We need a tracked bomb disposal robot with a manipulator arm. Police and army teams want to look at a suspect bag or device, and move it, without sending a person in. They bring the robot in an ordinary estate car. With anything tall taken off, it has to fold into 1.15 m long, 0.65 m wide and 0.75 m high, and the same width gets it down a train aisle. Keep it to 95 kg, so that four people can lift it out. It should drive at 7 km/h, get up a 150 mm kerb and work five hours on a charge. The teams' chargers are for 36 V lithium packs, and they must be able to change the pack in the field without tools.

The gripper has to get 1.4 m past the front of the tracks, and 2 m up for luggage racks. It should lift 7 kg at full reach and 22 kg close in, and take hold of things up to 175 mm across. Tools change over on the standard ISO 9409-1-50-4-M6 flange, because the teams already own some. It will be out in rain and mud and gets hosed down afterwards, so IP65. The emergency stop has to stop every movement even if the software has hung.

We expect to sell about 30 a year. I'd like parts and assembly under €60,000 a robot, and there's hardly any money for tooling. How the pieces are made and who makes them is up to you.

# The design

Three cases size this robot: 7 kg with the arm straight out, 22 kg close in, and a 150 mm kerb. The first two set the joints. The first and the third pull the tracks in opposite directions.

**Climbing against tipping**

For the 0.65 m aisle I take 570 mm overall: a hull 250 wide, a 50 mm gap on each side, and belts 110 wide. The simplest track runs round two equal end wheels. With the 101 mm sprocket radius, plus 18 mm of belt and tread, its axle stands at 119 mm. A 150 mm kerb then meets the belt above the axle, on a face that leans the wrong way. So I raise the front idler to 218 mm and put the first road wheel 95 mm behind it. The belt between them rises at 58° and covers heights from 30 to 185 mm, and the kerb's edge lands on that slope.

The price is stability. The robot now tips over its first road wheel, 158 mm behind the nose. Battery and track motors go to the rear as ballast, but the margin stays thin, and I come back to it below.

The inside of the hull is 238 mm wide. A track motor without its gearbox is 120 mm long, so two of them do not fit end to end across it. Right-angle gearmotors lie lengthwise in the tail instead. Eleven teeth at 60 mm pitch give 660 mm a turn, and 1,210°/s gives 2.2 m/s, or 8 km/h. At 21 N m that takes 440 W of the motor's 500 W. The peak of 60 N m pulls 570 N on each belt. Together that is more than the robot weighs, so the belts slip before the motors stall.

**A long arm in a short car**

The shoulder stands 100 mm ahead of the turret's axis and 415 mm above the ground. From there come 530 mm of upper arm, 585 mm of forearm and 480 mm from wrist to fingertips. A telescope in the forearm adds 245 mm, which makes 1,940 mm from the turret's axis.

The alternative is a fixed forearm of 830 mm, with no slide, screw or moving cable loop. With 22 kg held on a level forearm, the load alone asks 22 × 9.81 × 1.287 = 278 N m of the elbow, and the arm's own weight adds about 95. The elbow gives 370 at its peak, so nothing is left. Drawn in to 585 mm, the same lift asks about 295 N m.

The telescope is an 80 × 50 tube inside a 90 × 60 one, both with 2.5 mm walls, on eight shimmed acetal pads. Fully out, the pad sets are 134 mm apart. About 95 N m of load then puts 700 N on the rear pads and 880 N on the front ones, which is 1 MPa on a pad of 20 × 44 mm. At a friction of 0.2 the slide needs about 320 N, and the screw gives 600. Its 2 mm lead on 12 mm locks itself.

**Five joints with wires through them**

Worm gearboxes with solid shafts would be cheaper per joint, but their wires would hang outside, where wreckage catches them. I use hollow strain wave reducers with frameless motors, spring-applied brakes and a tube for the wires down the middle. Power, CAN and video run inside the arm from board to board. Turret, elbow and hand roll have slip rings; shoulder and wrist twist fine-stranded wires. On the turret and arm, only the lamp and camera cables run outside.

I estimate the upper arm at 9.3 kg, the forearm at 7.2 and the wrist with gripper at 7.2, with centres 0.35, 0.9 and 1.5 m from the shoulder. With 7 kg at 1.82 m:

- Shoulder: 9.81 × (3.3 + 6.5 + 10.8 + 12.7) = about 325 N m, against 316 running and 453 peak. It is a short lift.
- Elbow: about 185 N m against 190, too close on estimated weights to count as continuous, but well under the peak of 370.
- Wrist: about 42 N m against 60. With 22 kg and the hand level it is about 110, against a peak of 120: the load takes 99, which leaves 21 for the hand's own weight, and I put that at about 10.
- Turret: on an 8° slope about 50 N m, against 190. The tilting moment of some 355 N m passes through the reducer's crossed roller bearing, which I must confirm with the supplier.
- Roll: its 34 N m holds 7 kg at 0.45 m off the axis.

Turret, shoulder and elbow use one reducer size, and turret and shoulder also share the motor, its cup and its shaft. The cost target decides that, since thirty robots then buy ninety reducers of one size. A second bearing in the turret's cheek carries the free side of the shoulder.

In the gripper a self-locking M12 × 1.5 screw drives a bronze yoke, which swings each finger on parallel links. The yoke's 30.6 mm turns the 75 mm links through 103° and opens the jaws by 198 mm. The grip is lowest when shut: 1,600 N on a 15.3 mm lever, over 70.9 mm, is about 345 N a finger. Holding 22 kg then needs a friction of 0.31, which rubber pads should give.

**Thirty robots and no tooling money**

Castings would need patterns, and then the same machining of every bearing seat. So the hull is laser-cut and bent 5052 sheet, welded: a 3 mm shell, 6 mm sides and a 12 mm rim that holds the deck's threads. The shell runs round as one bent strip, so the welds lie along the sides and the rim. Arm housings and track beams are milled from 6061, with pocket corners wide enough for stout cutters. Motor cups, track hubs, drive housings and the acetal wheels are turned. Drive shafts, crank shafts, crank links and crank levers are 42CrMo4. The two duct caps on the arm are printed in PA12, as their hollow shapes would otherwise need a mould or long milling. Only the telescope's rubber wiper is moulded, because its lip has to follow the tube's corners.

Motors, reducers, brakes, bearings, belts, cameras, radio and battery are bought.

**Stop, water and spanners**

A 12 V loop runs through the stop button. It feeds the contactor's coil, the track driver's safe stop input, a gate at each joint's bridge and brake, and a switch in the main camera's supply. Opening it switches the bridges off and closes the brakes without any firmware. The two screw drives hold by themselves.

The deck lids lie on foam gaskets and seat on metal. The joints have V-rings, the turret and track shafts lip seals.

The hull is welded and coated first, then gets its track drives, beams and belts, then the electrics. Joint drives and the gripper's body are built on the bench, and the arm goes on from the turret outward. The telescope's cable loop is tied to its guide before the tubes go over it, and unplugs at both ends. For service, the board shelf comes out through the battery hatch with the arm in place.

**Against the brief**

- Width: met, 570 mm against 650.
- Folded length and height: to be tested. I expect at most 1,035 and about 666 mm with the mast and gripper camera off.
- Mass: missed. The hull with everything on it comes to about 72 kg, the turret to 11 and the arm to 24, so about 107 kg. Four people lift 27 kg each instead of 24. A weight budget must find 12 kg, first in arm and turret, as the tail's weight is ballast.
- Speed: met, 8 km/h against 7.
- Kerb: to be tested. The geometry suits it.
- Five hours: to be tested. 36 V × 35 Ah is 1,260 Wh, so the average draw must stay under 252 W.
- 36 V pack changed without tools: missed once the pack is flat under the folded arm, met while the arm stands clear of the hatch, behind six thumb screws. The folded arm lies over the hatch and needs power to rise, so it has to be raised before the pack runs flat. A fused inlet on the rear panel, blocked from the flat pack, must let the fresh one raise it. Its circuit on the main board has still to be worked out: it comes in past the contactor, so the stop loop must cut it too. The lithium-ion pack suits the teams' chargers in voltage; whether their plugs and current fit the charge inlet, wired for 4 A, has to be asked of the teams.
- Reach: met, 1,550 mm past the tracks against 1,400, and 2,255 mm up against 2,000.
- 7 kg at full reach: missed in normal work, met only as a short lift, at a standstill on hard, level ground. I estimate that the robot's weight acts 153 mm behind the first road wheel, so that it tips at 107 × 0.153 / 1.69 = 9.7 kg. With that wheel and the idler 30 mm further back, on a belt one pitch shorter, it would tip at 7.7 kg, too close to the load. Once the excess weight is off, 9.7 × 95 / 107 = 8.6 kg remain, if it comes off evenly. The load chart lets this short lift through straight ahead only. For normal work it allows 5 kg with the telescope out and 7 with it in, within 45° of ahead, and 1 and 3 kg further round. The controller enforces it. This need stays open: the buyer has yet to say whether a short lift is enough. If not, the arm must get lighter, and the first road wheel go further ahead or the ballast further back.
- 22 kg close in: met by the joints, as a short lift that the brakes then hold. Elbow and wrist run above their continuous ratings. Even with the arm's own weight at full reach, the robot tips only with the load 107 × 0.153 / 22 = 0.74 m ahead of the first road wheel, and the load chart must keep it nearer. The grip on a wet load is to be tested. For such a load the jaws close at their drive's peak of 4,600 N, which needs a friction of only 0.22.
- Opening of 175 mm: met, 198 mm.
- Tool flange: met, with four M6 on a 50 mm circle round a 31.5 mm pilot. The 6 mm locating pin sits in the gripper's base, as in the flange it would keep out tools without a hole for it.
- IP65: to be tested. The gripper's crank shafts and palm have no seals in the model yet; they need them, or a jaw motor and plug that are sealed themselves.
- Stop without software: to be tested on the robot. The circuit stops the tracks, arm, jaws and the main camera's tilt drive. That drive runs on 12 V, which the contactor leaves on, so the forearm board cuts its supply with the loop. This blanks the main and gripper cameras.
- €60,000: not costed. Shared drives, sheet and bar stock and a single mould serve it.

Three weak spots remain. Only 1.5 mm of wall separates the roll reducer's bore from the wrist board's bay. The upper arm needs its lid on to resist twist, so it must not work open. The inner tube and wrist head are drilled together and have to be replaced as a pair.

The model that follows has neither the inlet, the gripper's seals nor the weight savings yet. Next:

1. Settle weight and cost, confirm the turret's bearing, work out the inlet, seal the gripper, and ask the buyer about the short lift and the teams about their chargers; release waits for these.
2. Test stop, tipping, kerb, grip, folded size, five hours and IP65; release waits for these too.

design.py (build123d, millimetres) builds the pieces and their assembly, and ends with product, the parts list, where each made piece names the folder of its shop programs. Its other words: bodies: what moves as one, the first standing still; joins: how the copies of a body hold; joints: a tree, each at 0 in the pose drawn; stops: copies that meet at the end of a range; loops: pins that close a linkage; couples: gears, screws, belts and cables; order: each copy with the way it comes from, and how far; show: about six seconds of the product at work; carries: the load of its use; yearly: how many are made in a year; spec: the ratings, loads, sizes and flows of such a product; drives: what moves each axis; tools: tool points with their payload; harnesses: wires and cables with their ends, holds and runs, cut to length; tolerances: datums, sizes and fits that matter, by piece. Part 1 of 5:

FILE: design.py
"""Medium tracked bomb disposal robot with a six-axis arm and a parallel gripper."""

import math
from collections import defaultdict, namedtuple

from build123d import *


# The base is drawn in plan (forward, left, up) or from the side (forward, up, right).
# Each arm link has X along it, Y across it in the arm's plane, and Z along its hinge, to the right.

# ---------------------------------------------------------------- sizes: standard parts
PITCH = {2.5: 0.45, 3: 0.5, 4: 0.7, 5: 0.8, 6: 1, 8: 1.25, 10: 1.5, 12: 1.5, 16: 1.5}
CLEAR = {2.5: 2.9, 3: 3.4, 4: 4.5, 5: 5.5, 6: 6.6, 8: 9, 10: 11}
HEAD = {2.5: 4.5, 3: 5.5, 4: 7, 5: 8.5, 6: 10, 8: 13, 10: 16}
KEY = {2.5: 2, 3: 2.5, 4: 3, 5: 4, 6: 5, 8: 6, 10: 8}
BEARINGS = {"3200": (10, 30, 14), "F6001": (12, 28, 8), "6205": (25, 52, 15), "6802": (15, 24, 5), "6805": (25, 37, 7)}
BEARING_FLANGE = (30.5, 1.5)
CLINCH = {6: (8.7, 11, 4), 8: (10.5, 12.7, 5.5)}  # self-clinching nuts: hole, body, height
PILOT_PLAY, JOURNAL_GRIP, PLASTIC_GRIP = 0.06, 0.01, 0.08
PIN_SHANK, PIN_GRIP, DIAMOND = 6, 0.02, (0.42, 0.73)  # locating pins: the pressed length, a p6 shank, and a diamond head's half diagonals in diameters
SEAT_GRIP = {"32": 0.02, "F6": 0.02, "62": 0.02, "68": 0.01}  # by series: thin rings take less
SEATS = {number: (bore + JOURNAL_GRIP, d - SEAT_GRIP[number[:2]], width) for number, (bore, d, width) in BEARINGS.items()}

# ---------------------------------------------------------------- sizes: hull
HULL_HALF, SIDE_T, SHELL_T = 125, 6, 3
HULL_INNER = HULL_HALF - SIDE_T
BELLY, RIM_LOW, RIM_TOP = 66, 242, 254
FLOOR = BELLY + SHELL_T
GASKET_W, GASKET_T, REBATE, DECK_T = 5, 3, 2, 3
DECK = RIM_TOP + DECK_T
NOSE, TAIL = 308, -449
SHELL_LINE = [(302, RIM_LOW - 0.5), (318, 197), (308, 102), (269, 67.5), (-409, 67.5), (-443, 102), (-443, RIM_LOW)]
SIDE_OUTLINE = [(NOSE, RIM_LOW), (TAIL, RIM_LOW), (TAIL, 99), (-412, 62), (272, 62), (314, 99), (324, 198)]
OPENING_HALF, RIM_LINE = 101, 113
OPENINGS = [(-42, 282), (-339, -66), (-434, -356)]
HATCH = (-346, -55)
DECK_SCREWS = [(296, y) for y in (-108, -36, 36, 108)]
HATCH_SCREWS = [(x, s * RIM_LINE) for x in (-80, -201, -322) for s in (1, -1)]
PANEL_SCREWS = [(x, s * RIM_LINE) for x in (-358, -398, -438) for s in (1, -1)]
HATCH_PULL, PULL_SPAN = (-305, -78), 50
PANEL = {"camera": (-374, -80), "charge": (-385, -22), "switch": (-386, 28), "stop": (-372, 84), "radio": (-420, 88)}

# Inside of the hull
TRAY_LOW, TRAY_T, SHELF_T = 170, 3, 5
BATTERY = (-334, -100)
BATTERY_HALF, BATTERY_TOP = 98, 250
BATTERY_KEY, BATTERY_KEY_AT, TONGUE_HALF = (112, 80), (-229, 0), 26
HATCH_PADS = [(-210, y) for y in (-85, 85)]
TRAY_POSTS = [(-125, 86), (-125, -86), (-310, 22), (-310, -22)]
DRIVER_AT, DRIVER_SIZE = (150, 0), (110, 130, 28)
DRIVER_SCREWS = [(DRIVER_AT[0] + x, y) for x in (-45, 45) for y in (-55, 55)]
DAMPERS, DAMPER_H = [(x, y) for x in (-142, 74) for y in (-62, 62)], 15
SHELF, SHELF_HALF, SHELF_TOP = (-164, 84), 74, FLOOR + DAMPER_H + SHELF_T
MAIN_BOARD_AT, COMPUTER_AT, CONTACTOR_AT = (-92, 0), (25, -34), (28, 42)
COMPUTER_SCREWS, CONTACTOR_SCREWS = [(x, y) for x in (-36, 36) for y in (-30, 30)], [(-27, 0), (27, 0)]
RESISTOR_AT, RESISTOR_SIZE, RESISTOR_SCREWS = (-245, 0), (110, 80, 15), [(-48, -30), (48, 30)]

# Boards
BOARD_T, SPACER_H, TALL_SPACER_H, TIE_H = 1.6, 4, 6, 3.5
MAIN_BOARD, SERVO_BOARD = (140, 140), (96, 64)
FUSE_ROW = 5  # on the main board: straight under the battery hatch, ahead of the tray
MAIN_HOLES = [(x, y) for x in (-65, 65) for y in (-65, 65)] + [(FUSE_ROW, y) for y in (-22, 22)]
SERVO_HOLES = [(x, y) for x in (-44, 44) for y in (-28, 28)]
MAIN_POWER, SERVO_POWER, POWER_PEG = (48, 60), [((-39, 12), 0), ((28, 27), 90)], [(1.74, -4.24)]  # Mega-Fit headers and their locating peg
FOREARM_BOARD, FOREARM_WINDOW = [(-43, -24), (-23, -44), (23, -44), (45, -22), (45, 22), (-43, 22)], 24
FOREARM_HOLES = [(-38, 17), (40, 17), (-19, -38), (33, -27)]
WRIST_BOARD = [(77, -13), (80, -17), (163, -17), (163, 39), (108, 39), (77, 11)]
WRIST_HOLES = [(82, 4), (158, -12), (158, 34)]

# ---------------------------------------------------------------- sizes: handles, bar and mast
POST_IN, POST_T = 156, 12
STRUT_T = 8
STRUT_LINE = [(0, 245), (0, 112), (15, 54)]
FRONT_BOLTS, STRUT_BOLT, REAR_BOLTS = [(291, 228), (296, 200)], (296, 155), [(-298, 228), (-318, 208)]
FRONT_GRIP, REAR_GRIP, GRIP_D = (378, 342), (-447, 342), 22
BAR_AT, BAR_D, BAR_HALF = (-408, 317), 25, 218
MAST_Y, MAST_FOOT, RADIO_LOW, RADIO_TOP = 190, 385, 612, 880
RADIO_Y, AERIAL_SPAN, AERIAL_L, DOME_H = 226, 84, 390, 700
RADIO_SOCKET, CLAMP_HALF, CLAMP_SCREW, CLAMP_SLIT = (-18, -6), 17.5, -19, 2
REAR_CAMERA_Y, REAR_CAMERA_H = 12, 376

# ---------------------------------------------------------------- sizes: running gear
HALF_WIDTH, TRACK_W = 285, 110
TRACK_MID = HALF_WIDTH - TRACK_W / 2
CARCASS, TREAD_H, TRACK_PITCH, TRACK_WINDOWS = 8, 10, 60, 37
WHEEL_R, SPROCKET_TEETH, SPROCKET_T = 45, 11, 14
SPROCKET_R = round(SPROCKET_TEETH * TRACK_PITCH / math.tau - CARCASS / 2)
AXLE_H = WHEEL_R + CARCASS + TREAD_H
ROAD_WHEELS = [(360, AXLE_H), *[(186 - 144 * k, AXLE_H) for k in range(4)]]  # the first stands further ahead, against tipping
ROLLERS = [(118, 221), (-176, 199)]
IDLER, SPROCKET = (455, 218), (-369, SPROCKET_R + CARCASS + TREAD_H)
BEAM_T = 20
BEAM_IN, BEAM_OUT = TRACK_MID - BEAM_T / 2, TRACK_MID + BEAM_T / 2
BEAM_HUB, HUB_PCD, HUB_FOOT_PCD, HUB_PILOT = (11, 186), 84, 50, 24
BEAM_SPACERS = [(256, 135), (-125, 135)]
BEAM_NOSE, CARRIER_BACK, JACK_H = 380, 386, 228
SLOT_BOLTS, CARRIER_BOLTS, CHEEK_T = [(317, 184), (357, 184)], [(397, 184), (417, 184)], 4
WHEEL_WEB, WHEEL_HUB, CARTRIDGE_D, TRACK_MOTOR_L = 38, 26, 33, 195
DRIVE_PCD, SPROCKET_PCD, DRIVE_BEARINGS, DRIVE_KEYS = 76, 56, (124, 181), (90, 219)

# ---------------------------------------------------------------- sizes: arm
TURRET_AT, TURRET_FACE = 130, 305
SHOULDER = (100, 415)
UPPER_ARM = 530
WRIST = (585, 80)
STROKE, LEAD = 245, 2
SHOULDER_ANGLE, FOREARM_ANGLE, WRIST_ANGLE = 130, 19, -53


class Drive(namedtuple("Drive", "size d length step out_d out_pcd out_m out_n pcd m n wave_d stator_d stator_l rotor_d rotor_l "
                                "bearing shaft_bore tube_d tube_bore plate flange brake_m reader_d pin_d motor gear ratio "
                                "cup_name plate_name shaft_name out_pins")):
    """A joint drive; depths count back from its output face."""

    seat = property(lambda d: d.length + d.plate + d.flange)
    cup_d = property(lambda d: d.stator_d + 6)
    nose_d = property(lambda d: d.out_d + 6)
    stator_top = property(lambda d: d.length + d.plate + 1)
    cup_floor = property(lambda d: d.stator_top + d.stator_l + 0.5)
    cup_end = property(lambda d: d.cup_floor + BEARINGS[d.bearing][2] + 1.5)
    brake_d = property(lambda d: d.cup_d - 3)
    guide_d = property(lambda d: BEARINGS[d.bearing][0] + 11)
    brake_end = property(lambda d: d.cup_end + BRAKE_L)
    end = property(lambda d: d.brake_end + READER_T)
    lead_r = property(lambda d: d.stator_d / 2 - 4)
    case_holes = property(lambda d: ring(d.pcd, d.n, 180 / d.n))
    out_holes = property(lambda d: ring(d.out_pcd, d.out_n, 180 / max(d.out_n, 8)))
    out_pin_holes = property(lambda d: ring(d.out_pcd, d.out_pins))
    pin_holes = property(lambda d: ring(d.pcd, 2))
    brake_holes = property(lambda d: ring(d.brake_d - 9, 3, 60))
    reader_holes = property(lambda d: ring(d.reader_d - 5, 3, 60))


# Frameless motors and strain wave units
BRAKE_L, READER_T, GUIDE_PLAY, GUIDE_BOND = 14, 5, 0.1, 0.04
LARGE = Drive(40, 126, 53, 20, 92, 58, 6, 12, 117, 5, 8, 70, 85, 40, 52, 29, "6805", 20, 18, 16, 3.5, 4.5, 3, 66, 5, "85x26", "40", 160, "40", "40", "40", 0)
SMALL = Drive(20, 72, 36, 19, 52, 42, 5, 4, 65, 3, 6, 36, 50, 23, 29, 16, "6802", 12, 10, 7, 3, 4, 2.5, 36, 4, "50x14", "20", 160, "20", "20", "20", 0)
SLEW = LARGE._replace(gear="40 slew", ratio=100)  # its crossed roller bearing takes the whole arm's tilting moment
MEDIUM = LARGE._replace(stator_l=27, rotor_d=56, rotor_l=16, motor="85x13", cup_name="40 short", shaft_name="40 short")  # the shoulder's reducer on a shorter motor
WIDE = SMALL._replace(d=90, out_d=64, out_pcd=46, out_n=8, out_pins=2, pcd=83, n=12, gear="20 high torque", cup_name="20 wide", plate_name="20 wide")
REDUCERS = {"40": (3600, 316, 453), "40 slew": (3600, 260, 398), "20 high torque": (890, 64, 120), "20": (750, 34, 64)}  # grams; running and peak Nm
V_RINGS = {LARGE: (LARGE.d, 6.5, 8), MEDIUM: (MEDIUM.nose_d, 6, 9), WIDE: (WIDE.nose_d, 6, 9), SMALL: (SMALL.nose_d, 5, 7)}  # V-130L, V-100A, V-70A, V-60A: shaft, height, fitted width
SLIP_RING_T, RING_FLANGE, TURRET_RING, ELBOW_RING_L, RING_LEAD_ANGLE = 10, 2, (40, 42), 50, -35
SLEW_SEAL = (110, 130, 8)

BASE_TOP, BASE_BOLT_SEAT = 300, 283
BASE_OUTLINE = [(-182, -110), (-170, -123), (112, -123), (145, -88), (145, 88), (112, 123), (-170, 123), (-182, 110)]
BASE_ROOM = [(-174, -103), (108, -103), (137, -78), (137, 78), (108, 103), (-174, 103)]
FRONT_BASE_BOLTS = [(70, y) for y in (117.5, -117.5)]  # outside the turret's width, so that they come out while it faces ahead
BASE_BOLTS = [(x, s * RIM_LINE) for x in (-150, -20) for s in (1, -1)] + FRONT_BASE_BOLTS
BASE_PEGS, PEG_H, VENT_AT = (-55, 98), 286, (66, 279)
TURRET_BOARD_AT = (-122, 0)
PLATE_LOW, PLATE_TOP = TURRET_FACE - 2, 327
PLATE_OUTLINE = [(-70, -40), (-40, -72), (-6, -92), (142, -92), (142, 112), (20, 112), (-40, 72), (-70, 40)]
COVER_SCREWS = [(-56, 30), (-56, -30), (14, -52), (20, 62)]
WIRE_POCKET, WIRE_WELL, CHEEK_GLAND = 70, (66, 72), (28, 319)
HOUSING_BOLTS = [(x, y) for x in (88, 128) for y in (22, 94)] + [(60, 36)]
HOUSING_PINS, CHEEK_PINS = [(108, 22), (108, 94)], [(48, 315), (104, 315)]
CHEEK_IN, TURRET_HALF, CHEEK_BUSH = 92, 112, (25, 28, 10)
CHEEK_OUTLINE = [(-6, 305), (150, 305), (172, 435), (146, 462), (56, 470), (-12, 430)]
CHEEK_BOLTS = [(x, 315) for x in (15, 70, 125)]
HOUSING_OUTLINE = [(46, PLATE_TOP), (150, PLATE_TOP), (171, 430), (161, 464), (126, 479), (72, 479), (36, 448), (36, 342)]
HOUSING_SCREWS = [(50, 336), (143, 335), (165, 430), (99, 474), (41, 415)]
HOUSING_LID = -107
SHOULDER_BOARD_AT, LID_GLAND = (83, 402), (132, 362)
CAMERA_Z, CAMERA_UP, FLUTE_FLOOR = -60, 42, 146
LAMP_AT, LAMP_OUT = (125, 398), 212

ARM_NEAR, ARM_FAR, LID_T = 72, 9, 3
SHOULDER_FACE, ELBOW_FACE, ARM_RIB = 64, -2, 62
ARM_OUTLINE = [(-80, -21), (-54, -58), (2, -82), (103, -63), (130, -44), (229, -23), (388, -74), (464, -55), (502, -68),
               (558, -68), (598, -28), (598, 28), (558, 68), (502, 68), (440, 22), (400, 16), (261, 64), (120, 78), (-32, 75), (-73, 32)]
SHOULDER_RING_SCREWS = [(-73.5, -19.5), (2, -76), (66, -63), (66, 70), (-30, 69.5)]  # their heads stand 2.4 or more outside the V-ring's lip
ARM_LID_SPAN, BULKHEAD_T = (73, 452), 8
ARM_LID_SCREWS = [(80, -61), (229, -17), (388, -68), (445, -53), (445, 19), (261, 58), (80, 70)]
ELBOW_RING_PCD = 137.5
HUB_OUTLINE = [(-62, -26), (-26, -62), (30, -66), (96, -18), (96, 18), (26, 62), (-26, 62), (-62, 26)]
HUB_WIRE, ELBOW_WIRE, ELBOW_BOARD_AT = (84, 0), (368, -30), (178, 22)
CAP_OUTLINE = [(440, -40), (497, -64), (559, -61), (594, -29), (594, 27), (559, 61), (501, 61), (440, 18)]

TUBE_Y, TUBE_Z, TUBE_WALL = 30, -30, 2.5
OUTER_TUBE, INNER_TUBE = (90, 60), (80, 50)
OUTER_SPAN, INNER_SPAN = (80, 522), (112, 525)
ELBOW_OUTLINE = [(-57, -25), (-26, -57), (25, -57), (52, -30), (60, -15), (80, -15), (80, 75), (-25, 75), (-57, 42)]
ELBOW_SCREWS = [(-51, -22), (23, -51), (72, -10), (72, 70), (-23, 69)]
ROOT_SCREWS = [(x, TUBE_Z + z) for x in (88, 104) for z in (-12, 12)]
HEAD_PINS = [(508, TUBE_Z + z) for z in (-6, 6)]
REAR_PADS, FRONT_PADS, PAD_PEGS, PEG_D = 126, 505, (-13, 13), 8
WIPER_T, WIPER_FLANGE, WIPER_LIP = 5, 1, 2.7
SLIDE_PAD, SLIDE_T, SHIM_T = (20, 44), 2.15, 0.3
ACCESSORY_AT, DRAIN_AT = (8, -46), (-10, -46)
SPINDLE, SPINDLE_PAD, NUT_SPAN = (43, -28), -13, (145, 175)
SPINDLE_SCREWS = [(x, SPINDLE[0] + y) for x in (55, 74) for y in (-14, 14)]
NUT_SCREWS = [(x, SPINDLE[1]) for x in (152, 168)]
GUIDE_SCREWS, GUIDE_SPAN = [(88, 8), (104, 8)], (82, 440)
RAIL_L, RAIL_STUDS, RAIL_FOOT, TOP_RAIL, LOW_RAIL = 150, (-60, 60), 4, 195, 330

HEAD_FAR, WRIST_FACE, HEAD_TONGUE = -70, -49, 30
HEAD_OUTLINE = [(525, -10), (533, -10), (590, 30), (606, 30), (635, 59), (635, 101), (606, 130), (564, 130), (535, 101), (535, 70), (525, 70)]
HEAD_LID_SCREWS = [(532, -2), (629, 62), (603, 124), (541, 98)]
HEAD_WIRE, HEAD_BUSH_D, HEAD_WALL = (38, -42), 16, 529
MAIN_CAMERA_TILT, SOCKET_H, SOCKET_BORE, CAMERA_FOOT, CAMERA_POD = -88, 9, 30, 12, (-108, -82)
POST_TOP, POST_Z, POST_ANGLE, POST_FOOT_SCREWS = (24, 108), 18, 129, [(82, 11), (96, 11)]
BALL_H, BALL_LEAN, BALL_ARM = 16, 6, 98
WRIST_IN, WRIST_OUT, WRIST_HALF, BLOCK_FAR, BLOCK_FRONT = 2, 20, 52, -75, 172
WRIST_OUTLINE = [(-48, -24), (-22, -WRIST_HALF), (BLOCK_FRONT, -WRIST_HALF), (BLOCK_FRONT, WRIST_HALF), (-22, WRIST_HALF), (-48, 24)]
BLOCK_OUTLINE = [(64.5, -10), (95, -WRIST_HALF), (BLOCK_FRONT, -WRIST_HALF), (BLOCK_FRONT, WRIST_HALF), (112, WRIST_HALF), (64.5, 10)]
BLOCK_SCREWS = [(70, 0), (98, -46), (165, -46), (165, 46), (115, 46)]
WRIST_WIRE, WRIST_BAY = (108, -28), 12
WRIST_RAIL, WRIST_RAIL_SCREWS = (2, 46), [(6.5, 0), (14.5, 0)]
ROLL_Z, ROLL_FACE, FLANGE_FACE, FLANGE_PCD, FLANGE_PILOT = -36, 184, 194, 50, 31.5

# ---------------------------------------------------------------- sizes: gripper
GRIP_HALF, LINK_T, LINK_L, CRANK_SQUARE, TIP = 22, 5, 75, 8, 480
LINK_IN = GRIP_HALF + 0.3
SHUT, TOE_IN = -19, 1
CRANK, ROCKER = (278, 33), (248, 62)
SHELL_BACK, FOOT_T, FOOT_SCREWS, FOOT_PIN = FLANGE_FACE + 10, 8, [(-12, 30), (12, 30)], (0, 30)
SHELL_SCREWS = [(240, 42), (287, 53)]

# Inside of the gripper
LEVER_R, LEVER_ANGLE, LEVER_IN, LEVER_HEX, BUSH_L = 20, -130, 8.8, 10.04, 8
LEVER_PIN = (CRANK[0] + LEVER_R * math.cos(math.radians(LEVER_ANGLE)), CRANK[1] + LEVER_R * math.sin(math.radians(LEVER_ANGLE)))
JAW_STROKE, JAW_THREAD, JAW_LEAD, BLOCK_W, YOKE_HALF = 30.6, 12, 1.5, 10, 8.5
YOKE = (-13, 15)
JAW_COLLAR = round(LEVER_PIN[0] + YOKE[1] + JAW_STROKE, 2)
JAW_MOTOR, JAW_MOTOR_W, JAW_MOTOR_SCREWS, JAW_POD = (SHELL_BACK + 0.5, 250), 42, [(222, 0), (242, 0)], -27
JAW_POD_BACK, JAW_TAIL, JAW_THREAD_SPAN = JAW_MOTOR[0] + 7, JAW_MOTOR[1] - 10, (JAW_MOTOR[1] + 1, JAW_COLLAR - 3)
PALM, PALM_W, PALM_NOSE, NOSE_W = (313, 330), 36, 335, 24
PAD_SPAN, PAD_T = (436, 478), 2


# ---------------------------------------------------------------- sketches and features
def polar(r, angle, about=(0, 0)):
    return about[0] + r * math.cos(math.radians(angle)), about[1] + r * math.sin(math.radians(angle))


def ring(pcd, count, first=0, about=(0, 0)):
    return [polar(pcd / 2, first + 360 * k / count, about) for k in range(count)]


def shifted(points, by, turn=0):
    return [polar(math.hypot(x, y), math.degrees(math.atan2(y, x)) + turn, by) for x, y in points]


def mirrored(points):
    return [(x, -y) for x, y in reversed(points)]


def corners(points):
    """Each corner of a closed line, with the unit vectors in and out."""
    line = [Vector(p[:2]) for p in points]
    return [(b, (b - a).normalized(), (c - b).normalized()) for a, b, c in zip(line[-1:] + line, line, line[1:] + line[:1])]


def mitre(corner, way_in, way_out, distance):
    side = Vector(0, 0, 1).cross(way_in + way_out)
    return tuple(corner + side * (distance / (1 + way_in.dot(way_out))))[:2]


def inset(points, distance):
    return [mitre(*corner, distance) for corner in corners(points)]


def outline(points, outer=0, inner=0):
    """An anticlockwise polygon with its outer and inner corners rounded."""
    with BuildSketch() as sketch:
        Polygon(*points, align=None)
        for corner, way_in, way_out in corners(points):
            if radius := outer if way_in.cross(way_out).Z > 0 else inner:
                fillet(sketch.vertices().sort_by_distance(corner)[0], radius)
    return sketch.sketch


def blended(shapes, radius, less=()):
    """Shapes joined, others taken away, and every sharp corner rounded."""
    with BuildSketch() as sketch:
        for shape in shapes:
            add(shape)
        for shape in less:
            add(shape, mode=Mode.SUBTRACT)
        ends = [(edge @ t, edge % t) for edge in sketch.edges() for t in (0, 1)]
        meeting = {v: [way for at, way in ends if (at - Vector(v)).length < 1e-4] for v in sketch.vertices()}
        if radius:
            fillet([v for v, ways in meeting.items() if ways[0].cross(ways[1]).length > 0.02], radius)
    return sketch.sketch


def disc(d, *points):
    with BuildSketch() as sketch:
        with Locations(*(points or [(0, 0)])):
            Circle(d / 2)
    return sketch.sketch


def rect(x0, x1, y0, y1, radius=0):
    (x0, x1), (y0, y1) = sorted((x0, x1)), sorted((y0, y1))
    return outline([(x0, y0), (x1, y0), (x1, y1), (x0, y1)], radius)


def centred(width, height, radius=0, at=(0, 0)):
    return rect(at[0] - width / 2, at[0] + width / 2, at[1] - height / 2, at[1] + height / 2, radius)


def slot(a, b, width):
    with BuildSketch() as sketch:
        with Locations((Vector(a) + Vector(b)) / 2):
            SlotCenterToCenter(math.dist(a, b), width, math.degrees(math.atan2(b[1] - a[1], b[0] - a[0])))
    return sketch.sketch


def hexagon(across):
    return outline(ring(across / math.cos(math.pi / 6), 6))


def two_flats(d, across):
    with BuildSketch() as sketch:
        Circle(d / 2)
        Rectangle(d, across, mode=Mode.INTERSECT)
    return sketch.sketch


def folded(line, thickness, radius):
    """The section of a sheet that is bent along its middle line."""
    bends = corners(line)
    bends[0], bends[-1] = (bends[0][0], bends[0][2], bends[0][2]), (bends[-1][0], bends[-1][1], bends[-1][1])
    faces = [[mitre(*bend, side * thickness / 2) for bend in bends] for side in (-1, 1)]
    with BuildSketch() as sketch:
        Polygon(*faces[0], *reversed(faces[1]), align=None)
        for face, side in zip(faces, (1, -1)):
            for corner, (_, way_in, way_out) in zip(face[1:-1], bends[1:-1]):
                fillet(sketch.vertices().sort_by_distance((*corner, 0))[0], radius + thickness * (side * way_in.cross(way_out).Z > 0))
    return sketch.sketch


def pad(sketch, z0, z1, plane=Plane.XY, mode=Mode.ADD):
    extrude(plane.offset(min(z0, z1)) * sketch, abs(z1 - z0), dir=plane.z_dir, mode=mode)


def pocket(sketch, z0, z1, plane=Plane.XY):
    pad(sketch, z0, z1, plane, Mode.SUBTRACT)


def trim(sketch, z0, z1, plane=Plane.XY):
    pad(sketch, z0, z1, plane, Mode.INTERSECT)


def turned(profile, plane=Plane.XY, at=(0, 0), mode=Mode.ADD):
    """Revolves (diameter, z) or (diameter, z, chamfer) about the plane's normal."""
    points = []
    for (corner, way_in, way_out), row in zip(corners([(p[0] / 2, p[1]) for p in profile]), profile):
        points += [corner - way_in * row[2], corner + way_out * row[2]] if len(row) > 2 else [corner]
    origin = plane.from_local_coords(at)
    section = Plane(origin, plane.x_dir, -plane.y_dir) * outline([(p.X, p.Y) for p in points])
    revolve(section, Axis(origin, plane.z_dir), mode=mode)


def sleeve(bore, d, z0, z1, edge=0.3):
    turned([(bore, z0, edge), (d, z0, edge), (d, z1, edge), (bore, z1, edge)] if edge else [(bore, z0), (d, z0), (d, z1), (bore, z1)])


def holes(points, d, z0, z1, plane=Plane.XY):
    pocket(disc(d, *points), z0, z1, plane)


def tapped(points, m, z0, z1, plane=Plane.XY):
    """Blind threads from z0 to z1; the tap drill goes two pitches further."""
    holes(points, m, z0, z1, plane)
    holes(points, round(m - PITCH[m], 2 if m < 3 else 1), z1, z1 + math.copysign(2 * PITCH[m], z1 - z0), plane)


def counterbored(points, m, z0, seat, z1, plane=Plane.XY):
    holes(points, CLEAR[m], z0, z1, plane)
    holes(points, HEAD[m] + 1, z0, seat, plane)


def seat(at, d, z0, z1, plane=Plane.XY, lead=0.5):
    """A bore with a lead-in at z0."""
    turned([(0, z0), (d + 2 * lead, z0), (d, z0 + math.copysign(lead, z1 - z0)), (d, z1), (0, z1)], plane, at, Mode.SUBTRACT)


def rim_edges(part, end):
    return part.faces().sort_by(Axis.Z)[end].outer_wire().edges()


def flat_piece(shape, z0, z1, *cuts):
    with BuildPart() as part:
        pad(shape, z0, z1)
        for cut in cuts:
            pocket(cut, z0, z1)
    return part.part


def ring_piece(bore, d, z0, z1, edge=0.3):
    with BuildPart() as part:
        sleeve(bore, d, z0, z1, edge)
    return part.part


ALONG = Plane.YZ  # sketches in (y, z), depths along x
ACROSS = Plane.XZ  # sketches in (x, z), depths along -y


# ---------------------------------------------------------------- standard parts
def cap_screw(m, length):
    with BuildPart() as part:
        turned([(0, -length), (m, -length, 0.1 * m), (m, 0), (HEAD[m], 0), (HEAD[m], m, 0.1 * m), (0, m)])
        pocket(hexagon(KEY[m]), 0.45 * m, m)
    return part.part


def button_screw(m, length):
    with BuildPart() as part:
        turned([(0, -length), (m, -length, 0.1 * m), (m, 0), (1.9 * m, 0), (1.9 * m, 0.08 * m), (1.55 * m, 0.33 * m), (0.8 * m, 0.55 * m), (0, 0.55 * m)])
        pocket(hexagon(0.62 * m), 0.15 * m, m)
    return part.part


def set_screw(m, length):
    with BuildPart() as part:
        turned([(0, -length), (m, -length, 0.12 * m), (m, 0), (0, 0)])
        pocket(hexagon(m / 2), -m / 2, 0)
    return part.part


def hex_bolt(m, length):
    with BuildPart() as part:
        pad(hexagon(HEAD[m]), 0, 0.66 * m)
        turned([(0, -length), (m, -length, 0.6), (m, 0), (0, 0)])
    return part.part


def nut(m, height, collar=0):
    with BuildPart() as part:
        pad(hexagon(HEAD[m]), 0, height)
        if collar:
            pad(disc(0.9 * HEAD[m]), height, height + collar)
        holes([(0, 0)], m, 0, height + collar)
    return part.part


def make_flange_nut():  # DIN 6927 M8
    with BuildPart() as part:
        pad(disc(17.9), 0, 1.5)
        pad(hexagon(HEAD[8]), 0, 9.4)
        holes([(0, 0)], 8, 0, 9.4)
    return part.part


def clinch_stud(m, length):
    with BuildPart() as part:
        turned([(0, 0), (m, 0), (m, length, 0.12 * m), (0, length)])
    return part.part


def clinch_nut(m):
    hole, body, height = CLINCH[m]
    with BuildPart() as part:
        turned([(m, -0.9), (hole, -0.9), (hole, 0), (body, 0), (body, height), (m, height)])
    return part.part


def bearing_ring(number, inner):
    bore, d, width = BEARINGS[number]
    split_d = bore + 0.32 * (d - bore)
    with BuildPart() as part:
        sleeve(*((bore, split_d) if inner else (split_d + 0.2, d)), 0, width, 0)
        if number.startswith("F") and not inner:
            sleeve(split_d + 0.2, BEARING_FLANGE[0], width - BEARING_FLANGE[1], width, 0)
    return part.part


def parallel_key(width, height, length):
    return flat_piece(slot(((width - length) / 2, 0), ((length - width) / 2, 0), width), 0, height)


def dowel(d, length):
    with BuildPart() as part:
        turned([(0, 0), (d, 0, min(0.5, d / 10)), (d, length, min(0.5, d / 10)), (0, length)])
    return part.part


def diamond_pin(d, length):  # its head bears along Y only, so the holes' places may scatter along X
    x, y = (d * share for share in DIAMOND)
    with BuildPart() as part:
        turned([(0, PIN_SHANK), (d - PILOT_PLAY, PIN_SHANK), (d - PILOT_PLAY, length, d / 10), (0, length)])
        trim(outline([(x, 0), (0, y), (-x, 0), (0, -y)]), PIN_SHANK, length)
        turned([(0, 0), (d + PIN_GRIP, 0, d / 10), (d + PIN_GRIP, PIN_SHANK), (0, PIN_SHANK)])
    return part.part


# ---------------------------------------------------------------- sockets of the bought units
PLUGS = {"SB50": (35.5, 16, 15), "XT90": (21, 10, 10), "XT30": (10.2, 5.2, 6), "MR60": (19, 8, 8), "JST XH 7": (19.8, 5.7, 5), "Nano-Fit 2x2": (6, 6.5, 6),
         "JST SH 4": (5, 2.6, 3), "Micro-Fit 2x2": (6.9, 6.9, 6), "Micro-Fit 2x6": (18.9, 6.9, 6), "M8 6": (11, 11, 7), "M8 4": (11, 11, 7)}


def on_driver(x, y):
    return Plane((DRIVER_AT[0] + x, y, DRIVER_SIZE[2]), (0, 1, 0), (0, 0, 1))


SOCKETS = {
    "Battery": {use: (kind, Plane((BATTERY[1], y, 222), (0, 1, 0), (1, 0, 0))) for use, kind, y in (("drives", "SB50", 45), ("logic", "XT30", -45))},
    "Track driver": {"supply": ("XT90", on_driver(-46, 22)), "bus": ("Micro-Fit 2x2", on_driver(-46, -18)),
                     **{f"{side} {use}": (kind, on_driver(x, y)) for side, y in (("right", -48), ("left", 48))
                        for use, kind, x in (("phases", "MR60", -30), ("sensors", "JST XH 7", 0))}},
    "Computer": {"all": ("Micro-Fit 2x6", Plane((10, 0, 30), (0, 1, 0), (0, 0, 1)))},
    "Radio": {"dome": ("M8 4", Plane((0, 35, RADIO_LOW), (1, 0, 0), (0, 0, -1)))},
    "Spindle motor": {"all": ("Micro-Fit 2x2", Plane((-14, *SPINDLE), (0, 1, 0), (-1, 0, 0)))},
    "Jaw motor": {"all": ("Nano-Fit 2x2", Plane((JAW_POD_BACK, JAW_POD, 0), (0, 0, 1), (-1, 0, 0)))},
    "Main camera base": {"arm": ("M8 6", Plane((CAMERA_POD[0], 0, -14), (0, 1, 0), (-1, 0, 0))),
                         "second": ("M8 4", Plane((CAMERA_POD[0] + 15, 13, -14), (1, 0, 0), (0, 1, 0)))},
    "Head socket": {"all": ("M8 6", Plane.XY.offset(10))},
}


def encoder_socket(d):
    return "JST SH 4", Plane(Rot(0, 0, 24) * Pos(d.reader_d / 2, 0, -READER_T / 2) * Location(ALONG))


def cut_sockets(*sockets):
    for kind, face in sockets:
        width, height, depth = PLUGS[kind]
        pocket(disc(width + 0.4) if kind.startswith("M8") else centred(width + 0.4, height + 0.4), -depth - 0.2, 0, face)
        pad(disc(height / 3, (-width / 4, 0), (width / 4, 0)), -depth - 0.2, -1, face)  # contacts


# ---------------------------------------------------------------- hull
BASE_BOLTS_ON_DECK = shifted(BASE_BOLTS, (TURRET_AT, 0))
HUB_BOLTS, HUB_FOOT_BOLTS = ring(HUB_PCD, 6, 0, BEAM_HUB), ring(HUB_FOOT_PCD, 6, 30, BEAM_HUB)


def make_hull_shell():
    with BuildPart() as part:
        pad(folded(SHELL_LINE[::-1], SHELL_T, 4), -HULL_INNER, HULL_INNER, ACROSS)
        holes(TRAY_POSTS + DRIVER_SCREWS, CLEAR[5], BELLY, FLOOR)
        holes(DAMPERS + shifted(RESISTOR_SCREWS, RESISTOR_AT), CLEAR[4], BELLY, FLOOR)
    return part.part


def make_hull_side():
    with BuildPart() as part:
        pad(outline(SIDE_OUTLINE, 1), 0, SIDE_T)
        holes([SPROCKET], 60.4, 0, SIDE_T)
        holes(ring(DRIVE_PCD, 4, 45, SPROCKET), CLEAR[6], 0, SIDE_T)
        holes([BEAM_HUB], HUB_PILOT + 0.3, 0, SIDE_T)
        holes(HUB_FOOT_BOLTS + [STRUT_BOLT], CLINCH[6][0], 0, SIDE_T)
        holes(FRONT_BOLTS + REAR_BOLTS, CLINCH[8][0], 0, SIDE_T)
        holes(BEAM_SPACERS, 10, 0, SIDE_T)
    return part.part


def deck_opening(span, more=0):
    return rect(span[0] - more, span[1] + more, -OPENING_HALF - more, OPENING_HALF + more, 6 + more)


def make_hull_rim():
    with BuildPart() as part:
        pad(rect(TAIL, NOSE, -HULL_HALF, HULL_HALF, 3), RIM_LOW, RIM_TOP)
        for span in OPENINGS:
            pocket(deck_opening(span), RIM_LOW, RIM_TOP)
            pocket(deck_opening(span, GASKET_W + 0.3), RIM_TOP - REBATE, RIM_TOP)  # the lids seat on metal
        tapped(DECK_SCREWS + HATCH_SCREWS + PANEL_SCREWS, 5, RIM_TOP, RIM_TOP - 8.5)
        holes(BASE_BOLTS_ON_DECK, 6, RIM_LOW, RIM_TOP)  # two diameters of thread carry the arm
    return part.part


def deck_gasket(span):
    return flat_piece(deck_opening(span, GASKET_W), RIM_TOP - REBATE, RIM_TOP - REBATE + GASKET_T, deck_opening(span))


def make_deck_gasket():
    return deck_gasket(OPENINGS[0])


def make_hatch_gasket():
    return deck_gasket(OPENINGS[1])


def make_panel_gasket():
    return deck_gasket(OPENINGS[2])


def make_front_deck():
    return flat_piece(rect(HATCH[1] + 1, NOSE, -HULL_HALF, HULL_HALF, 3), RIM_TOP, DECK,
                      rect(-40, 225, -98, 98, 12), disc(CLEAR[5], *DECK_SCREWS), disc(CLEAR[6], *BASE_BOLTS_ON_DECK))


def make_battery_hatch():
    pull_screws = shifted([(-PULL_SPAN / 2, 0), (PULL_SPAN / 2, 0)], HATCH_PULL)
    return flat_piece(rect(*HATCH, -HULL_HALF, HULL_HALF, 3), RIM_TOP, DECK, disc(CLEAR[5], *HATCH_SCREWS), disc(CLEAR[4], *pull_screws))


def make_hatch_pad():  # two strips beside the screws press the battery onto its tray
    return flat_piece(centred(120, 20, 3), RIM_TOP - 6, RIM_TOP)


def make_rear_panel():
    return flat_piece(rect(TAIL, HATCH[0] - 1, -HULL_HALF, HULL_HALF, 3), RIM_TOP, DECK, disc(CLEAR[5], *PANEL_SCREWS),
                      disc(22.3, PANEL["switch"], PANEL["stop"]), disc(16.3, PANEL["camera"], PANEL["charge"], PANEL["radio"]))


def make_hatch_pull():
    with BuildPart() as part:
        pad(outline([(-33, 0), (33, 0), (27, 18), (-27, 18)], 3), -11, 11, ACROSS)
        pocket(rect(-18, 18, -5, 12, 4), -11, 11, ACROSS)
        holes([(-PULL_SPAN / 2, 0), (PULL_SPAN / 2, 0)], 4, 0, 9)
    return part.part


def make_thumb_screw():
    with BuildPart() as part:
        turned([(0, -10), (5, -10, 0.5), (5, 0), (18, 0, 0.5), (18, 6, 1), (0, 6)])
        holes(ring(20, 8), 4, 0, 6)
    return part.part


TRAY_LINE = [(BATTERY[0] - 2, 196), (BATTERY[0] - 2, TRAY_LOW + TRAY_T / 2), (BATTERY[1] + 2, TRAY_LOW + TRAY_T / 2), (BATTERY[1] + 2, 194),
             (BATTERY[1] + 31, 240)]


def make_battery_tray():
    with BuildPart() as part:
        pad(folded(TRAY_LINE, TRAY_T, 4), 3 - BATTERY_HALF, BATTERY_HALF - 3, ACROSS)
        holes(TRAY_POSTS, CLEAR[5], TRAY_LOW, TRAY_LOW + TRAY_T)
        pocket(centred(*BATTERY_KEY, 10, BATTERY_KEY_AT), TRAY_LOW, TRAY_LOW + TRAY_T)
        for side in (1, -1):  # leaves a sloping tongue, down which the battery slides home
            pocket(rect(BATTERY[1] - 8, 0, side * TONGUE_HALF, side * BATTERY_HALF), TRAY_LOW, RIM_TOP)
    return part.part


def make_tray_post():
    length = TRAY_LOW - FLOOR
    with BuildPart() as part:
        turned([(0, 0), (14, 0, 0.5), (14, length, 0.5), (0, length)])
        tapped([(0, 0)], 5, 0, 12)
        tapped([(0, 0)], 5, length, length - 12)
    return part.part


def make_battery():
    low, grip = TRAY_LOW + TRAY_T, (sum(BATTERY) / 2, 0)
    with BuildPart() as part:
        pad(rect(*BATTERY, -BATTERY_HALF, BATTERY_HALF, 8), low + 4, BATTERY_TOP)
        chamfer(rim_edges(part, 0), 6)
        pad(rect(-298, -137, -70, 70, 8), low, low + 4)
        pad(centred(BATTERY_KEY[0] - 1, BATTERY_KEY[1] - 1, 10, BATTERY_KEY_AT), low - 10, low)  # off centre, so that it seats one way round only
        chamfer(rim_edges(part, 0), 6)
        pocket(centred(110, 76, 10, grip), BATTERY_TOP - 32, BATTERY_TOP)
        pad(centred(18, 10, 4, (0, BATTERY_TOP - 6)), grip[0] - 56, grip[0] + 56, ALONG)  # handle
        cut_sockets(*SOCKETS["Battery"].values())
    return part.part


def make_board_shelf():  # comes out through the battery hatch with all that is on it
    windows = [centred(46, 96, 10, at) for at in shifted([(-30, 0), (38, 0)], MAIN_BOARD_AT)]
    return flat_piece(rect(*SHELF, -SHELF_HALF, SHELF_HALF, 8), SHELF_TOP - SHELF_T, SHELF_TOP, disc(CLEAR[4], *DAMPERS),
                      disc(3, *shifted(MAIN_HOLES, MAIN_BOARD_AT)), *windows, centred(52, 50, 10, COMPUTER_AT),
                      disc(4, *shifted(COMPUTER_SCREWS, COMPUTER_AT), *shifted(CONTACTOR_SCREWS, CONTACTOR_AT)))


def make_damper():
    with BuildPart() as part:
        pad(disc(15), 0, DAMPER_H)
        holes([(0, 0)], 4, 0, 6.5)
        holes([(0, 0)], 4, DAMPER_H - 6.5, DAMPER_H)
    return part.part


def make_track_driver():
    length, width, height = DRIVER_SIZE
    with BuildPart() as part:
        pad(centred(length, width, 4, DRIVER_AT), 0, height)
        holes(DRIVER_SCREWS, 5, 0, 11)
        cut_sockets(*SOCKETS["Track driver"].values())
    return part.part


def make_computer():
    with BuildPart() as part:
        pad(centred(82, 76, 3), 0, 3)
        pad(centred(62, 76, 3), 3, 30)
        holes(COMPUTER_SCREWS, CLEAR[4], 0, 3)
        cut_sockets(*SOCKETS["Computer"].values())
    return part.part


def make_contactor():
    with BuildPart() as part:
        pad(slot(*CONTACTOR_SCREWS, 14), 0, 3)
        pad(disc(40), 0, 48)
        pad(disc(5, (0, 11), (0, -11)), 48, 58)
        holes(CONTACTOR_SCREWS, CLEAR[4], 0, 3)
    return part.part


def make_brake_resistor():  # the belly is its heat sink
    with BuildPart() as part:
        pad(centred(*RESISTOR_SIZE[:2], 2), 0, RESISTOR_SIZE[2])
        holes(RESISTOR_SCREWS, 4, 0, 9)
    return part.part


def make_main_board():
    return flat_piece(centred(*MAIN_BOARD), 0, BOARD_T, disc(3.2, *MAIN_HOLES), disc(1.8, *shifted(POWER_PEG, MAIN_POWER)))


def make_servo_board():
    return flat_piece(centred(*SERVO_BOARD), 0, BOARD_T, disc(3.2, *SERVO_HOLES), *(disc(1.8, *shifted(POWER_PEG, *place)) for place in SERVO_POWER))


def make_forearm_board():
    return flat_piece(outline(mirrored(FOREARM_BOARD)), 0, BOARD_T, disc(3.2, *mirrored(FOREARM_HOLES)), disc(FOREARM_WINDOW))


def make_wrist_board():
    return flat_piece(outline(mirrored(WRIST_BOARD)), 0, BOARD_T, disc(3.2, *mirrored(WRIST_HOLES)))


def make_main_switch():
    with BuildPart() as part:
        turned([(0, -34), (22, -34), (22, 0), (46, 0), (46, 12, 3), (0, 12)])
        pad(centred(12, 44, 4), 12, 28)
    return part.part


def make_stop_button():
    with BuildPart() as part:
        turned([(0, -32), (22, -32), (22, 0), (30, 0), (30, 22, 2), (14.2, 22), (14.2, 4), (0, 4)])
    return part.part


def make_stop_knob():  # ISO 13850 mushroom head
    with BuildPart() as part:
        turned([(0, 4), (14, 4), (14, 28), (40, 28, 1), (40, 40, 4), (0, 40)])
    return part.part


def make_panel_socket():  # M12 socket
    with BuildPart() as part:
        pad(hexagon(19), 0, 4)
        turned([(0, -12), (16, -12), (16, 0), (15, 0), (15, 12), (12, 12), (12, 4), (0, 4)])
    return part.part


def panel_nut(d):
    return flat_piece(hexagon(d + 4), 0, 4, disc(d))


def make_charge_inlet():  # M17 with pins: the charger's plug fits no other socket
    with BuildPart() as part:
        pad(hexagon(22), 0, 4)
        turned([(0, -12), (16, -12), (16, 0), (17, 0), (17, 16), (13, 16), (13, 6), (0, 6)])
    return part.part


def make_socket_cap():
    with BuildPart() as part:
        turned([(0, 16), (17, 16), (17, 7), (22, 7), (22, 28, 2), (0, 28)])
    return part.part


def make_outlet_cap():
    with BuildPart() as part:
        turned([(0, -7), (12, -7), (12, 0), (20, 0), (20, 10, 2), (0, 10)])
    return part.part


def make_straight_plug():  # M12 plug
    with BuildPart() as part:
        turned([(0, -7), (12, -7), (12, 0), (15, 0), (15, 24), (9, 36), (0, 36)])
    return part.part


def make_angled_plug():  # M12 plug
    with BuildPart() as part:
        turned([(0, -7), (12, -7), (12, 0), (15, 0), (15, 24, 2), (0, 24)])
        turned([(0, 0), (13, 0), (13, 14), (9, 22), (0, 22)], ALONG, (0, 15))
    return part.part


def make_tie_mount():
    with BuildPart() as part:
        pad(centred(10, 10, 1), 0, TIE_H)
        pocket(centred(3.5, 10), 1, 2.5)
    return part.part


def make_gland():
    with BuildPart() as part:
        pad(hexagon(11), 0, 3)
        turned([(0, -5), (8, -5), (8, 0), (10.5, 0), (10.5, 12, 2), (0, 12)])
        holes([(0, 0)], 3.6, -5, 12)
    return part.part


# ---------------------------------------------------------------- handles, bar and mast
def make_front_block():
    with BuildPart() as part:
        pad(outline([(278, 104), (312, 104), (326, 198), (316, 256), (278, 256)], 4), 0, POST_IN - STRUT_T - HULL_HALF)
        holes(FRONT_BOLTS, CLEAR[8], 0, 30)
        holes([STRUT_BOLT], CLEAR[6], 0, 30)
        holes([(297, 127)], 22, 0, 30)
    return part.part


def make_rear_block():
    return flat_piece(rect(-332, -284, 196, 243, 6), 0, POST_IN - HULL_HALF, disc(CLEAR[8], *REAR_BOLTS))


def make_left_strut():
    with BuildPart() as part:
        pad(folded(STRUT_LINE, STRUT_T, 12), 278, 345, ALONG)
        trim(outline([(278, 40), (332, 40), (332, 124), (340, 152), (320, 226), (304, 242), (278, 242)]), -30, 30, ACROSS)
        holes(FRONT_BOLTS, CLEAR[8], -5, 5, ACROSS)
        holes([STRUT_BOLT], CLEAR[6], -5, 5, ACROSS)
    return part.part


def make_right_strut():
    with BuildPart() as part:
        add(make_left_strut())
        mirror(about=Plane.XZ, mode=Mode.REPLACE)
    return part.part


def make_front_post():
    shape = outline([(280, 186), (314, 186), (352, 235), (395, 338), (387, 356), (366, 356), (322, 262), (277, 244)], 6, 12)
    return flat_piece(shape, 0, POST_T, disc(CLEAR[8], *FRONT_BOLTS, FRONT_GRIP))


def make_rear_post():
    with BuildPart() as part:
        pad(outline([(-283, 194), (-283, 250), (-366, 342), (-420, 342), (-440, 357), (-458, 356), (-464, 336), (-434, 296), (-395, 280), (-345, 235), (-333, 194)], 6, 12), 0, POST_T)
        holes([*REAR_BOLTS, REAR_GRIP], CLEAR[8], 0, POST_T)
        holes([BAR_AT], BAR_D + 0.3, 0, POST_T)
        holes([(BAR_AT[0], POST_T / 2)], 6, -REAR_GRIP[1], -BAR_AT[1], ACROSS)
        holes([(BAR_AT[0], POST_T / 2)], 6.4, -BAR_AT[1], -270, ACROSS)
    return part.part


def make_grip():
    length = HALF_WIDTH - POST_IN - POST_T
    with BuildPart() as part:
        turned([(0, 0), (GRIP_D, 0, 0.5), (GRIP_D, length - 9), (28, length - 6), (28, length, 1), (0, length)])
        tapped([(0, 0)], 8, 0, 18)
    return part.part


def make_rear_bar():
    with BuildPart() as part:
        sleeve(BAR_D - 6, BAR_D, -BAR_HALF, BAR_HALF, 0)
        holes([(0, -POST_IN - POST_T / 2)], 6.4, -BAR_D, BAR_D, ACROSS)
    return part.part


def make_bar_end():
    depth = BAR_HALF - POST_IN - POST_T
    with BuildPart() as part:
        turned([(BAR_D + 0.1, 0, 0.5), (32, 0, 0.5), (32, depth + 6, 2), (0, depth + 6), (0, depth + 1), (BAR_D + 0.1, depth + 1)])
    return part.part


def make_tube_plug():
    with BuildPart() as part:
        turned([(0, -12), (BAR_D - 5.92, -12, 1), (BAR_D - 5.92, 0), (BAR_D, 0), (BAR_D, 4, 1.5), (0, 4)])
    return part.part


def make_mast_clamp():
    top = MAST_FOOT - BAR_AT[1]
    with BuildPart() as part:
        pad(rect(-CLAMP_HALF, CLAMP_HALF, CLAMP_SCREW - 11, top, 3), -17, 17)
        holes([(0, 0)], BAR_D + 0.1, -17, 17)
        holes([(0, 0)], 22, -top, -top + 36, ACROSS)
        pocket(rect(-CLAMP_SLIT / 2, CLAMP_SLIT / 2, -top, 0), -17, 17)  # slit
        holes([(CLAMP_SCREW, 0)], CLEAR[8], -CLAMP_HALF, 0, ALONG)
        holes([(CLAMP_SCREW, 0)], 8, 0, CLAMP_HALF, ALONG)
        holes([(top - 20, 0)], CLEAR[6], -CLAMP_HALF, 0, ALONG)
    return part.part


def make_mast_ferrule():
    with BuildPart() as part:
        turned([(0, -33), (21.8, -33, 1), (21.8, 0), (34, 0, 1), (34, 36, 3), (BAR_D + 0.1, 36, 0.5), (BAR_D + 0.1, 5), (0, 5)])
        holes([(0, -20)], 6, -12, 12, ALONG)
    return part.part


def make_mast():
    return ring_piece(BAR_D - 6, BAR_D, MAST_FOOT + 5, RADIO_LOW, 0)


def make_radio():
    mast = (0, MAST_Y - RADIO_Y)
    with BuildPart() as part:
        pad(centred(60, 116, 8), RADIO_LOW, RADIO_TOP)
        chamfer(rim_edges(part, -1), 3)
        for y in range(-40, 41, 16):
            pocket(centred(10, 8, 0, (-30, y)), RADIO_LOW + 20, RADIO_TOP - 20)  # cooling ribs
        pad(disc(38, mast), RADIO_LOW - 30, RADIO_LOW)
        holes([mast], BAR_D, RADIO_LOW - 30, RADIO_LOW)
        pad(disc(16, (0, AERIAL_SPAN / 2), (0, -AERIAL_SPAN / 2)), RADIO_TOP, RADIO_TOP + 12)  # type N sockets
        holes([RADIO_SOCKET], 12, RADIO_LOW, RADIO_LOW + 8)
        holes([(0, DOME_H)], 30, 20, 30, ALONG)
        cut_sockets(*SOCKETS["Radio"].values())
    return part.part

def make_aerial():
    with BuildPart() as part:
        turned([(16, 0), (25, 0), (25, 24), (21, 30), (21, AERIAL_L + 10, 2), (0, AERIAL_L + 10), (0, 13), (16, 13)])
    return part.part


def make_dome_camera():
    with BuildPart() as part:
        with Locations((0, 0, 14)):
            Sphere(44, arc_size1=0, align=(Align.CENTER, Align.CENTER, Align.MIN))
        turned([(0, -8), (30, -8), (30, 0), (104, 0), (104, 14, 4), (0, 14)])
    return part.part


def make_bar_mount():
    top = REAR_CAMERA_H - BAR_AT[1]
    with BuildPart() as part:
        pad(disc(37), -15, 15, ACROSS)
        turned([(0, 13), (28, 13), (54, 22), (54, 42), (30, top - 4), (30, top), (6, top), (6, top + 7), (0, top + 7)])
        pad(disc(10, (0, 44)), -40, 0, ACROSS)
        pad(centred(30, 14, 5, (0, 44)), -50, -36, ACROSS)
        holes([(0, 0)], BAR_D, -30, 30, ACROSS)
    return part.part


def make_rear_camera():
    with BuildPart() as part:
        pad(rect(-52, 52, 10, 36, 5), -24, 24, ALONG)
        pad(rect(-52, 16, 0, 30, 5), -24, 24, ALONG)
        holes([(-32, 18)], 24, -24, -21, ALONG)
        holes([(8, 23), (32, 23)], 16, -24, -22, ALONG)
        pocket(rect(8, 30, 17, 29, 2), 23, 24, ALONG)
        holes([(0, 0)], 6, 0, 9)
    return part.part


# ---------------------------------------------------------------- running gear
def track_line(grow):
    """The straights of the track, anticlockwise, `grow` outside its inner face: start, end, outward angle, next wheel."""
    wheels = [(SPROCKET, SPROCKET_R), *[(p, WHEEL_R) for p in (ROAD_WHEELS[0], IDLER, *ROLLERS)]]
    runs = []
    for (a, ra), (b, rb) in zip(wheels, wheels[1:] + wheels[:1]):
        out = math.degrees(math.atan2(b[1] - a[1], b[0] - a[0]) - math.acos((ra - rb) / math.dist(a, b)))
        runs.append((polar(ra + grow, out, a), polar(rb + grow, out, b), out, b, rb + grow))
    return [(*run, (following[2] - run[2]) % 360) for run, following in zip(runs, runs[1:] + runs[:1])]


def track_face(grow):
    with BuildSketch() as sketch:
        with BuildLine():
            for start, end, out, centre, r, wrap in track_line(grow):
                Line(start, end)
                CenterArc(centre, r, out, wrap)
        make_face()
    return sketch.sketch


def along_track(shape, phase):
    """A shape (outward, along) repeated at each pitch of the track's cords."""
    runs = track_line(CARCASS / 2)
    pitch = sum(math.dist(a, b) + r * math.radians(wrap) for a, b, _, _, r, wrap in runs) / TRACK_WINDOWS
    places, ahead = [], phase * pitch
    for start, end, out, centre, r, wrap in runs:
        straight = math.dist(start, end)
        while ahead < straight + r * math.radians(wrap) - 0.01:
            angle = out + math.degrees(max(ahead - straight, 0) / r)
            places.append(Location(polar(ahead, out + 90, start) if ahead < straight else polar(r, angle, centre), angle))
            ahead += pitch
        ahead -= straight + r * math.radians(wrap)
    with BuildSketch() as sketch:
        with Locations(*places):
            add(shape)
    return sketch.sketch


def make_track():
    half, skin = TRACK_W / 2, CARCASS / 2
    tread = outline([(skin - 2, -8), (skin + TREAD_H, -5), (skin + TREAD_H, 5), (skin - 2, 8)])
    guide = outline([(-skin - 13, -4), (-skin + 1, -10), (-skin + 1, 10), (-skin - 13, 4)])
    with BuildPart() as part:
        pad(blended([track_face(CARCASS)], 0, [track_face(0)]), -half, half)
        pad(along_track(tread, 0.5), -half, half)
        for side in (1, -1):
            pad(along_track(tread, 0), side * 16, side * half)
            pad(along_track(guide, 0.5), side * 13, side * 25)
        pocket(along_track(rect(-skin - 6, skin + 1, -17, 17), 0), -9, 9)
    return part.part


def make_sprocket():
    half = SPROCKET_T / 2
    tooth = [(SPROCKET_R - 6, -16), (SPROCKET_R + 9, -6), (SPROCKET_R + 9, 6), (SPROCKET_R - 6, 16)]
    window = [(42, -7), (80, -28), (88, 0), (80, 28), (42, 7)]
    with BuildPart() as part:
        pad(blended([disc(2 * SPROCKET_R), *[outline(shifted(tooth, (0, 0), 360 * k / SPROCKET_TEETH)) for k in range(SPROCKET_TEETH)]], 3.5), -half, half)
        for k in range(6):
            pocket(outline(shifted(window, (0, 0), 60 * k + 30), 7.5), -half, half)
        seat((0, 0), 40, half, -half)
        holes(ring(SPROCKET_PCD, 6), CLEAR[6], -half, half)
    return part.part


def wheel_seats(points):
    """One bore for each bearing cartridge."""
    for at in points:
        for side in (1, -1):
            seat(at, CARTRIDGE_D, side * BEAM_T / 2, -side * (BEAM_T / 2 - 0.5))


def make_track_beam():
    half = BEAM_T / 2
    legs = [(x + along, h) for x, _ in reversed(ROAD_WHEELS) for along, h in ((-30, 104), (-21, AXLE_H - 22), (21, AXLE_H - 22), (30, 104))]
    top = [(BEAM_NOSE, 244), (358, 244), (358, 206), (160, 206), (134, 244), (102, 244), (78, 212), (40, 236), (-18, 236), (-54, 196),
           (-140, 196), (-160, 221), (-194, 221), (-212, 140), (ROAD_WHEELS[-1][0] - 20, 74)]
    bays = ([(-222, 112), (-146, 112), (-146, 176), (-194, 176), (-204, 136)], [(-104, 112), (-6, 112), (-43, 165), (-43, 188), (-104, 188)],
            [(20, 112), (235, 112), (235, 152), (262, 162), (262, 198), (66, 198), (62, 160)], [(277, 112), (336, 112), (342, 86), (372, 86), (372, 167), (277, 167)])
    with BuildPart() as part:
        pad(outline(legs[1:-1] + top, 8, 10.5), -half, half)
        wheel_seats(ROAD_WHEELS + ROLLERS)
        for bay in bays:
            for side in (1, -1):
                pocket(outline(bay, 7.5, 7.5), side * 1.5, side * half)
        holes([BEAM_HUB], 68, -half, half)
        holes(HUB_BOLTS + SLOT_BOLTS, CLEAR[6], -half, half)
        holes(BEAM_SPACERS, CLEAR[10], -half, half)
        holes([(JACK_H, 0)], 8, 358, BEAM_NOSE + 1, ALONG)
    return part.part


def make_idler_carrier():
    with BuildPart() as part:
        pad(outline([(CARRIER_BACK, 170), (432, 170), (478, 205), (478, 232), (468, 242), (CARRIER_BACK, 242)], 4), -BEAM_T / 2, BEAM_T / 2)
        wheel_seats([IDLER])
        holes(CARRIER_BOLTS, CLEAR[6], -BEAM_T / 2, BEAM_T / 2)
    return part.part


def make_tension_cheek():
    slots = [slot((x - 10, y), (x + 6, y), CLEAR[6]) for x, y in SLOT_BOLTS]
    return flat_piece(rect(296, 432, 171, 200, 5), 0, CHEEK_T, disc(CLEAR[6], *CARRIER_BOLTS), *slots)


def make_bearing_cartridge():  # sets the two bearings wide apart, close to the wheels
    race, grip = SEATS["F6001"][1], CARTRIDGE_D + 0.05
    end, floor = WHEEL_HUB - BEARING_FLANGE[1], WHEEL_HUB - BEARINGS["F6001"][2] - 0.5
    with BuildPart() as part:
        turned([(race, -end, 0.4), (CARTRIDGE_D - 0.2, -end, 0.5), (CARTRIDGE_D - 0.2, -BEAM_T / 2 - 1), (grip, -BEAM_T / 2), (grip, BEAM_T / 2),
                (37, BEAM_T / 2), (37, end, 1), (race, end, 0.4), (race, floor), (26, floor), (26, -floor), (race, -floor)])
    return part.part


def make_wheel():
    bore = SEATS["F6001"][0] - PLASTIC_GRIP
    with BuildPart() as part:
        turned([(bore, WHEEL_HUB, 0.3), (17, WHEEL_HUB), (19, 27), (2 * WHEEL_R, 27, 1.5), (2 * WHEEL_R, 52, 1.5),
                (78, 52), (72, WHEEL_WEB), (bore, WHEEL_WEB, 0.3)])
        holes(ring(52, 6), 16, 27, WHEEL_WEB)
    return part.part
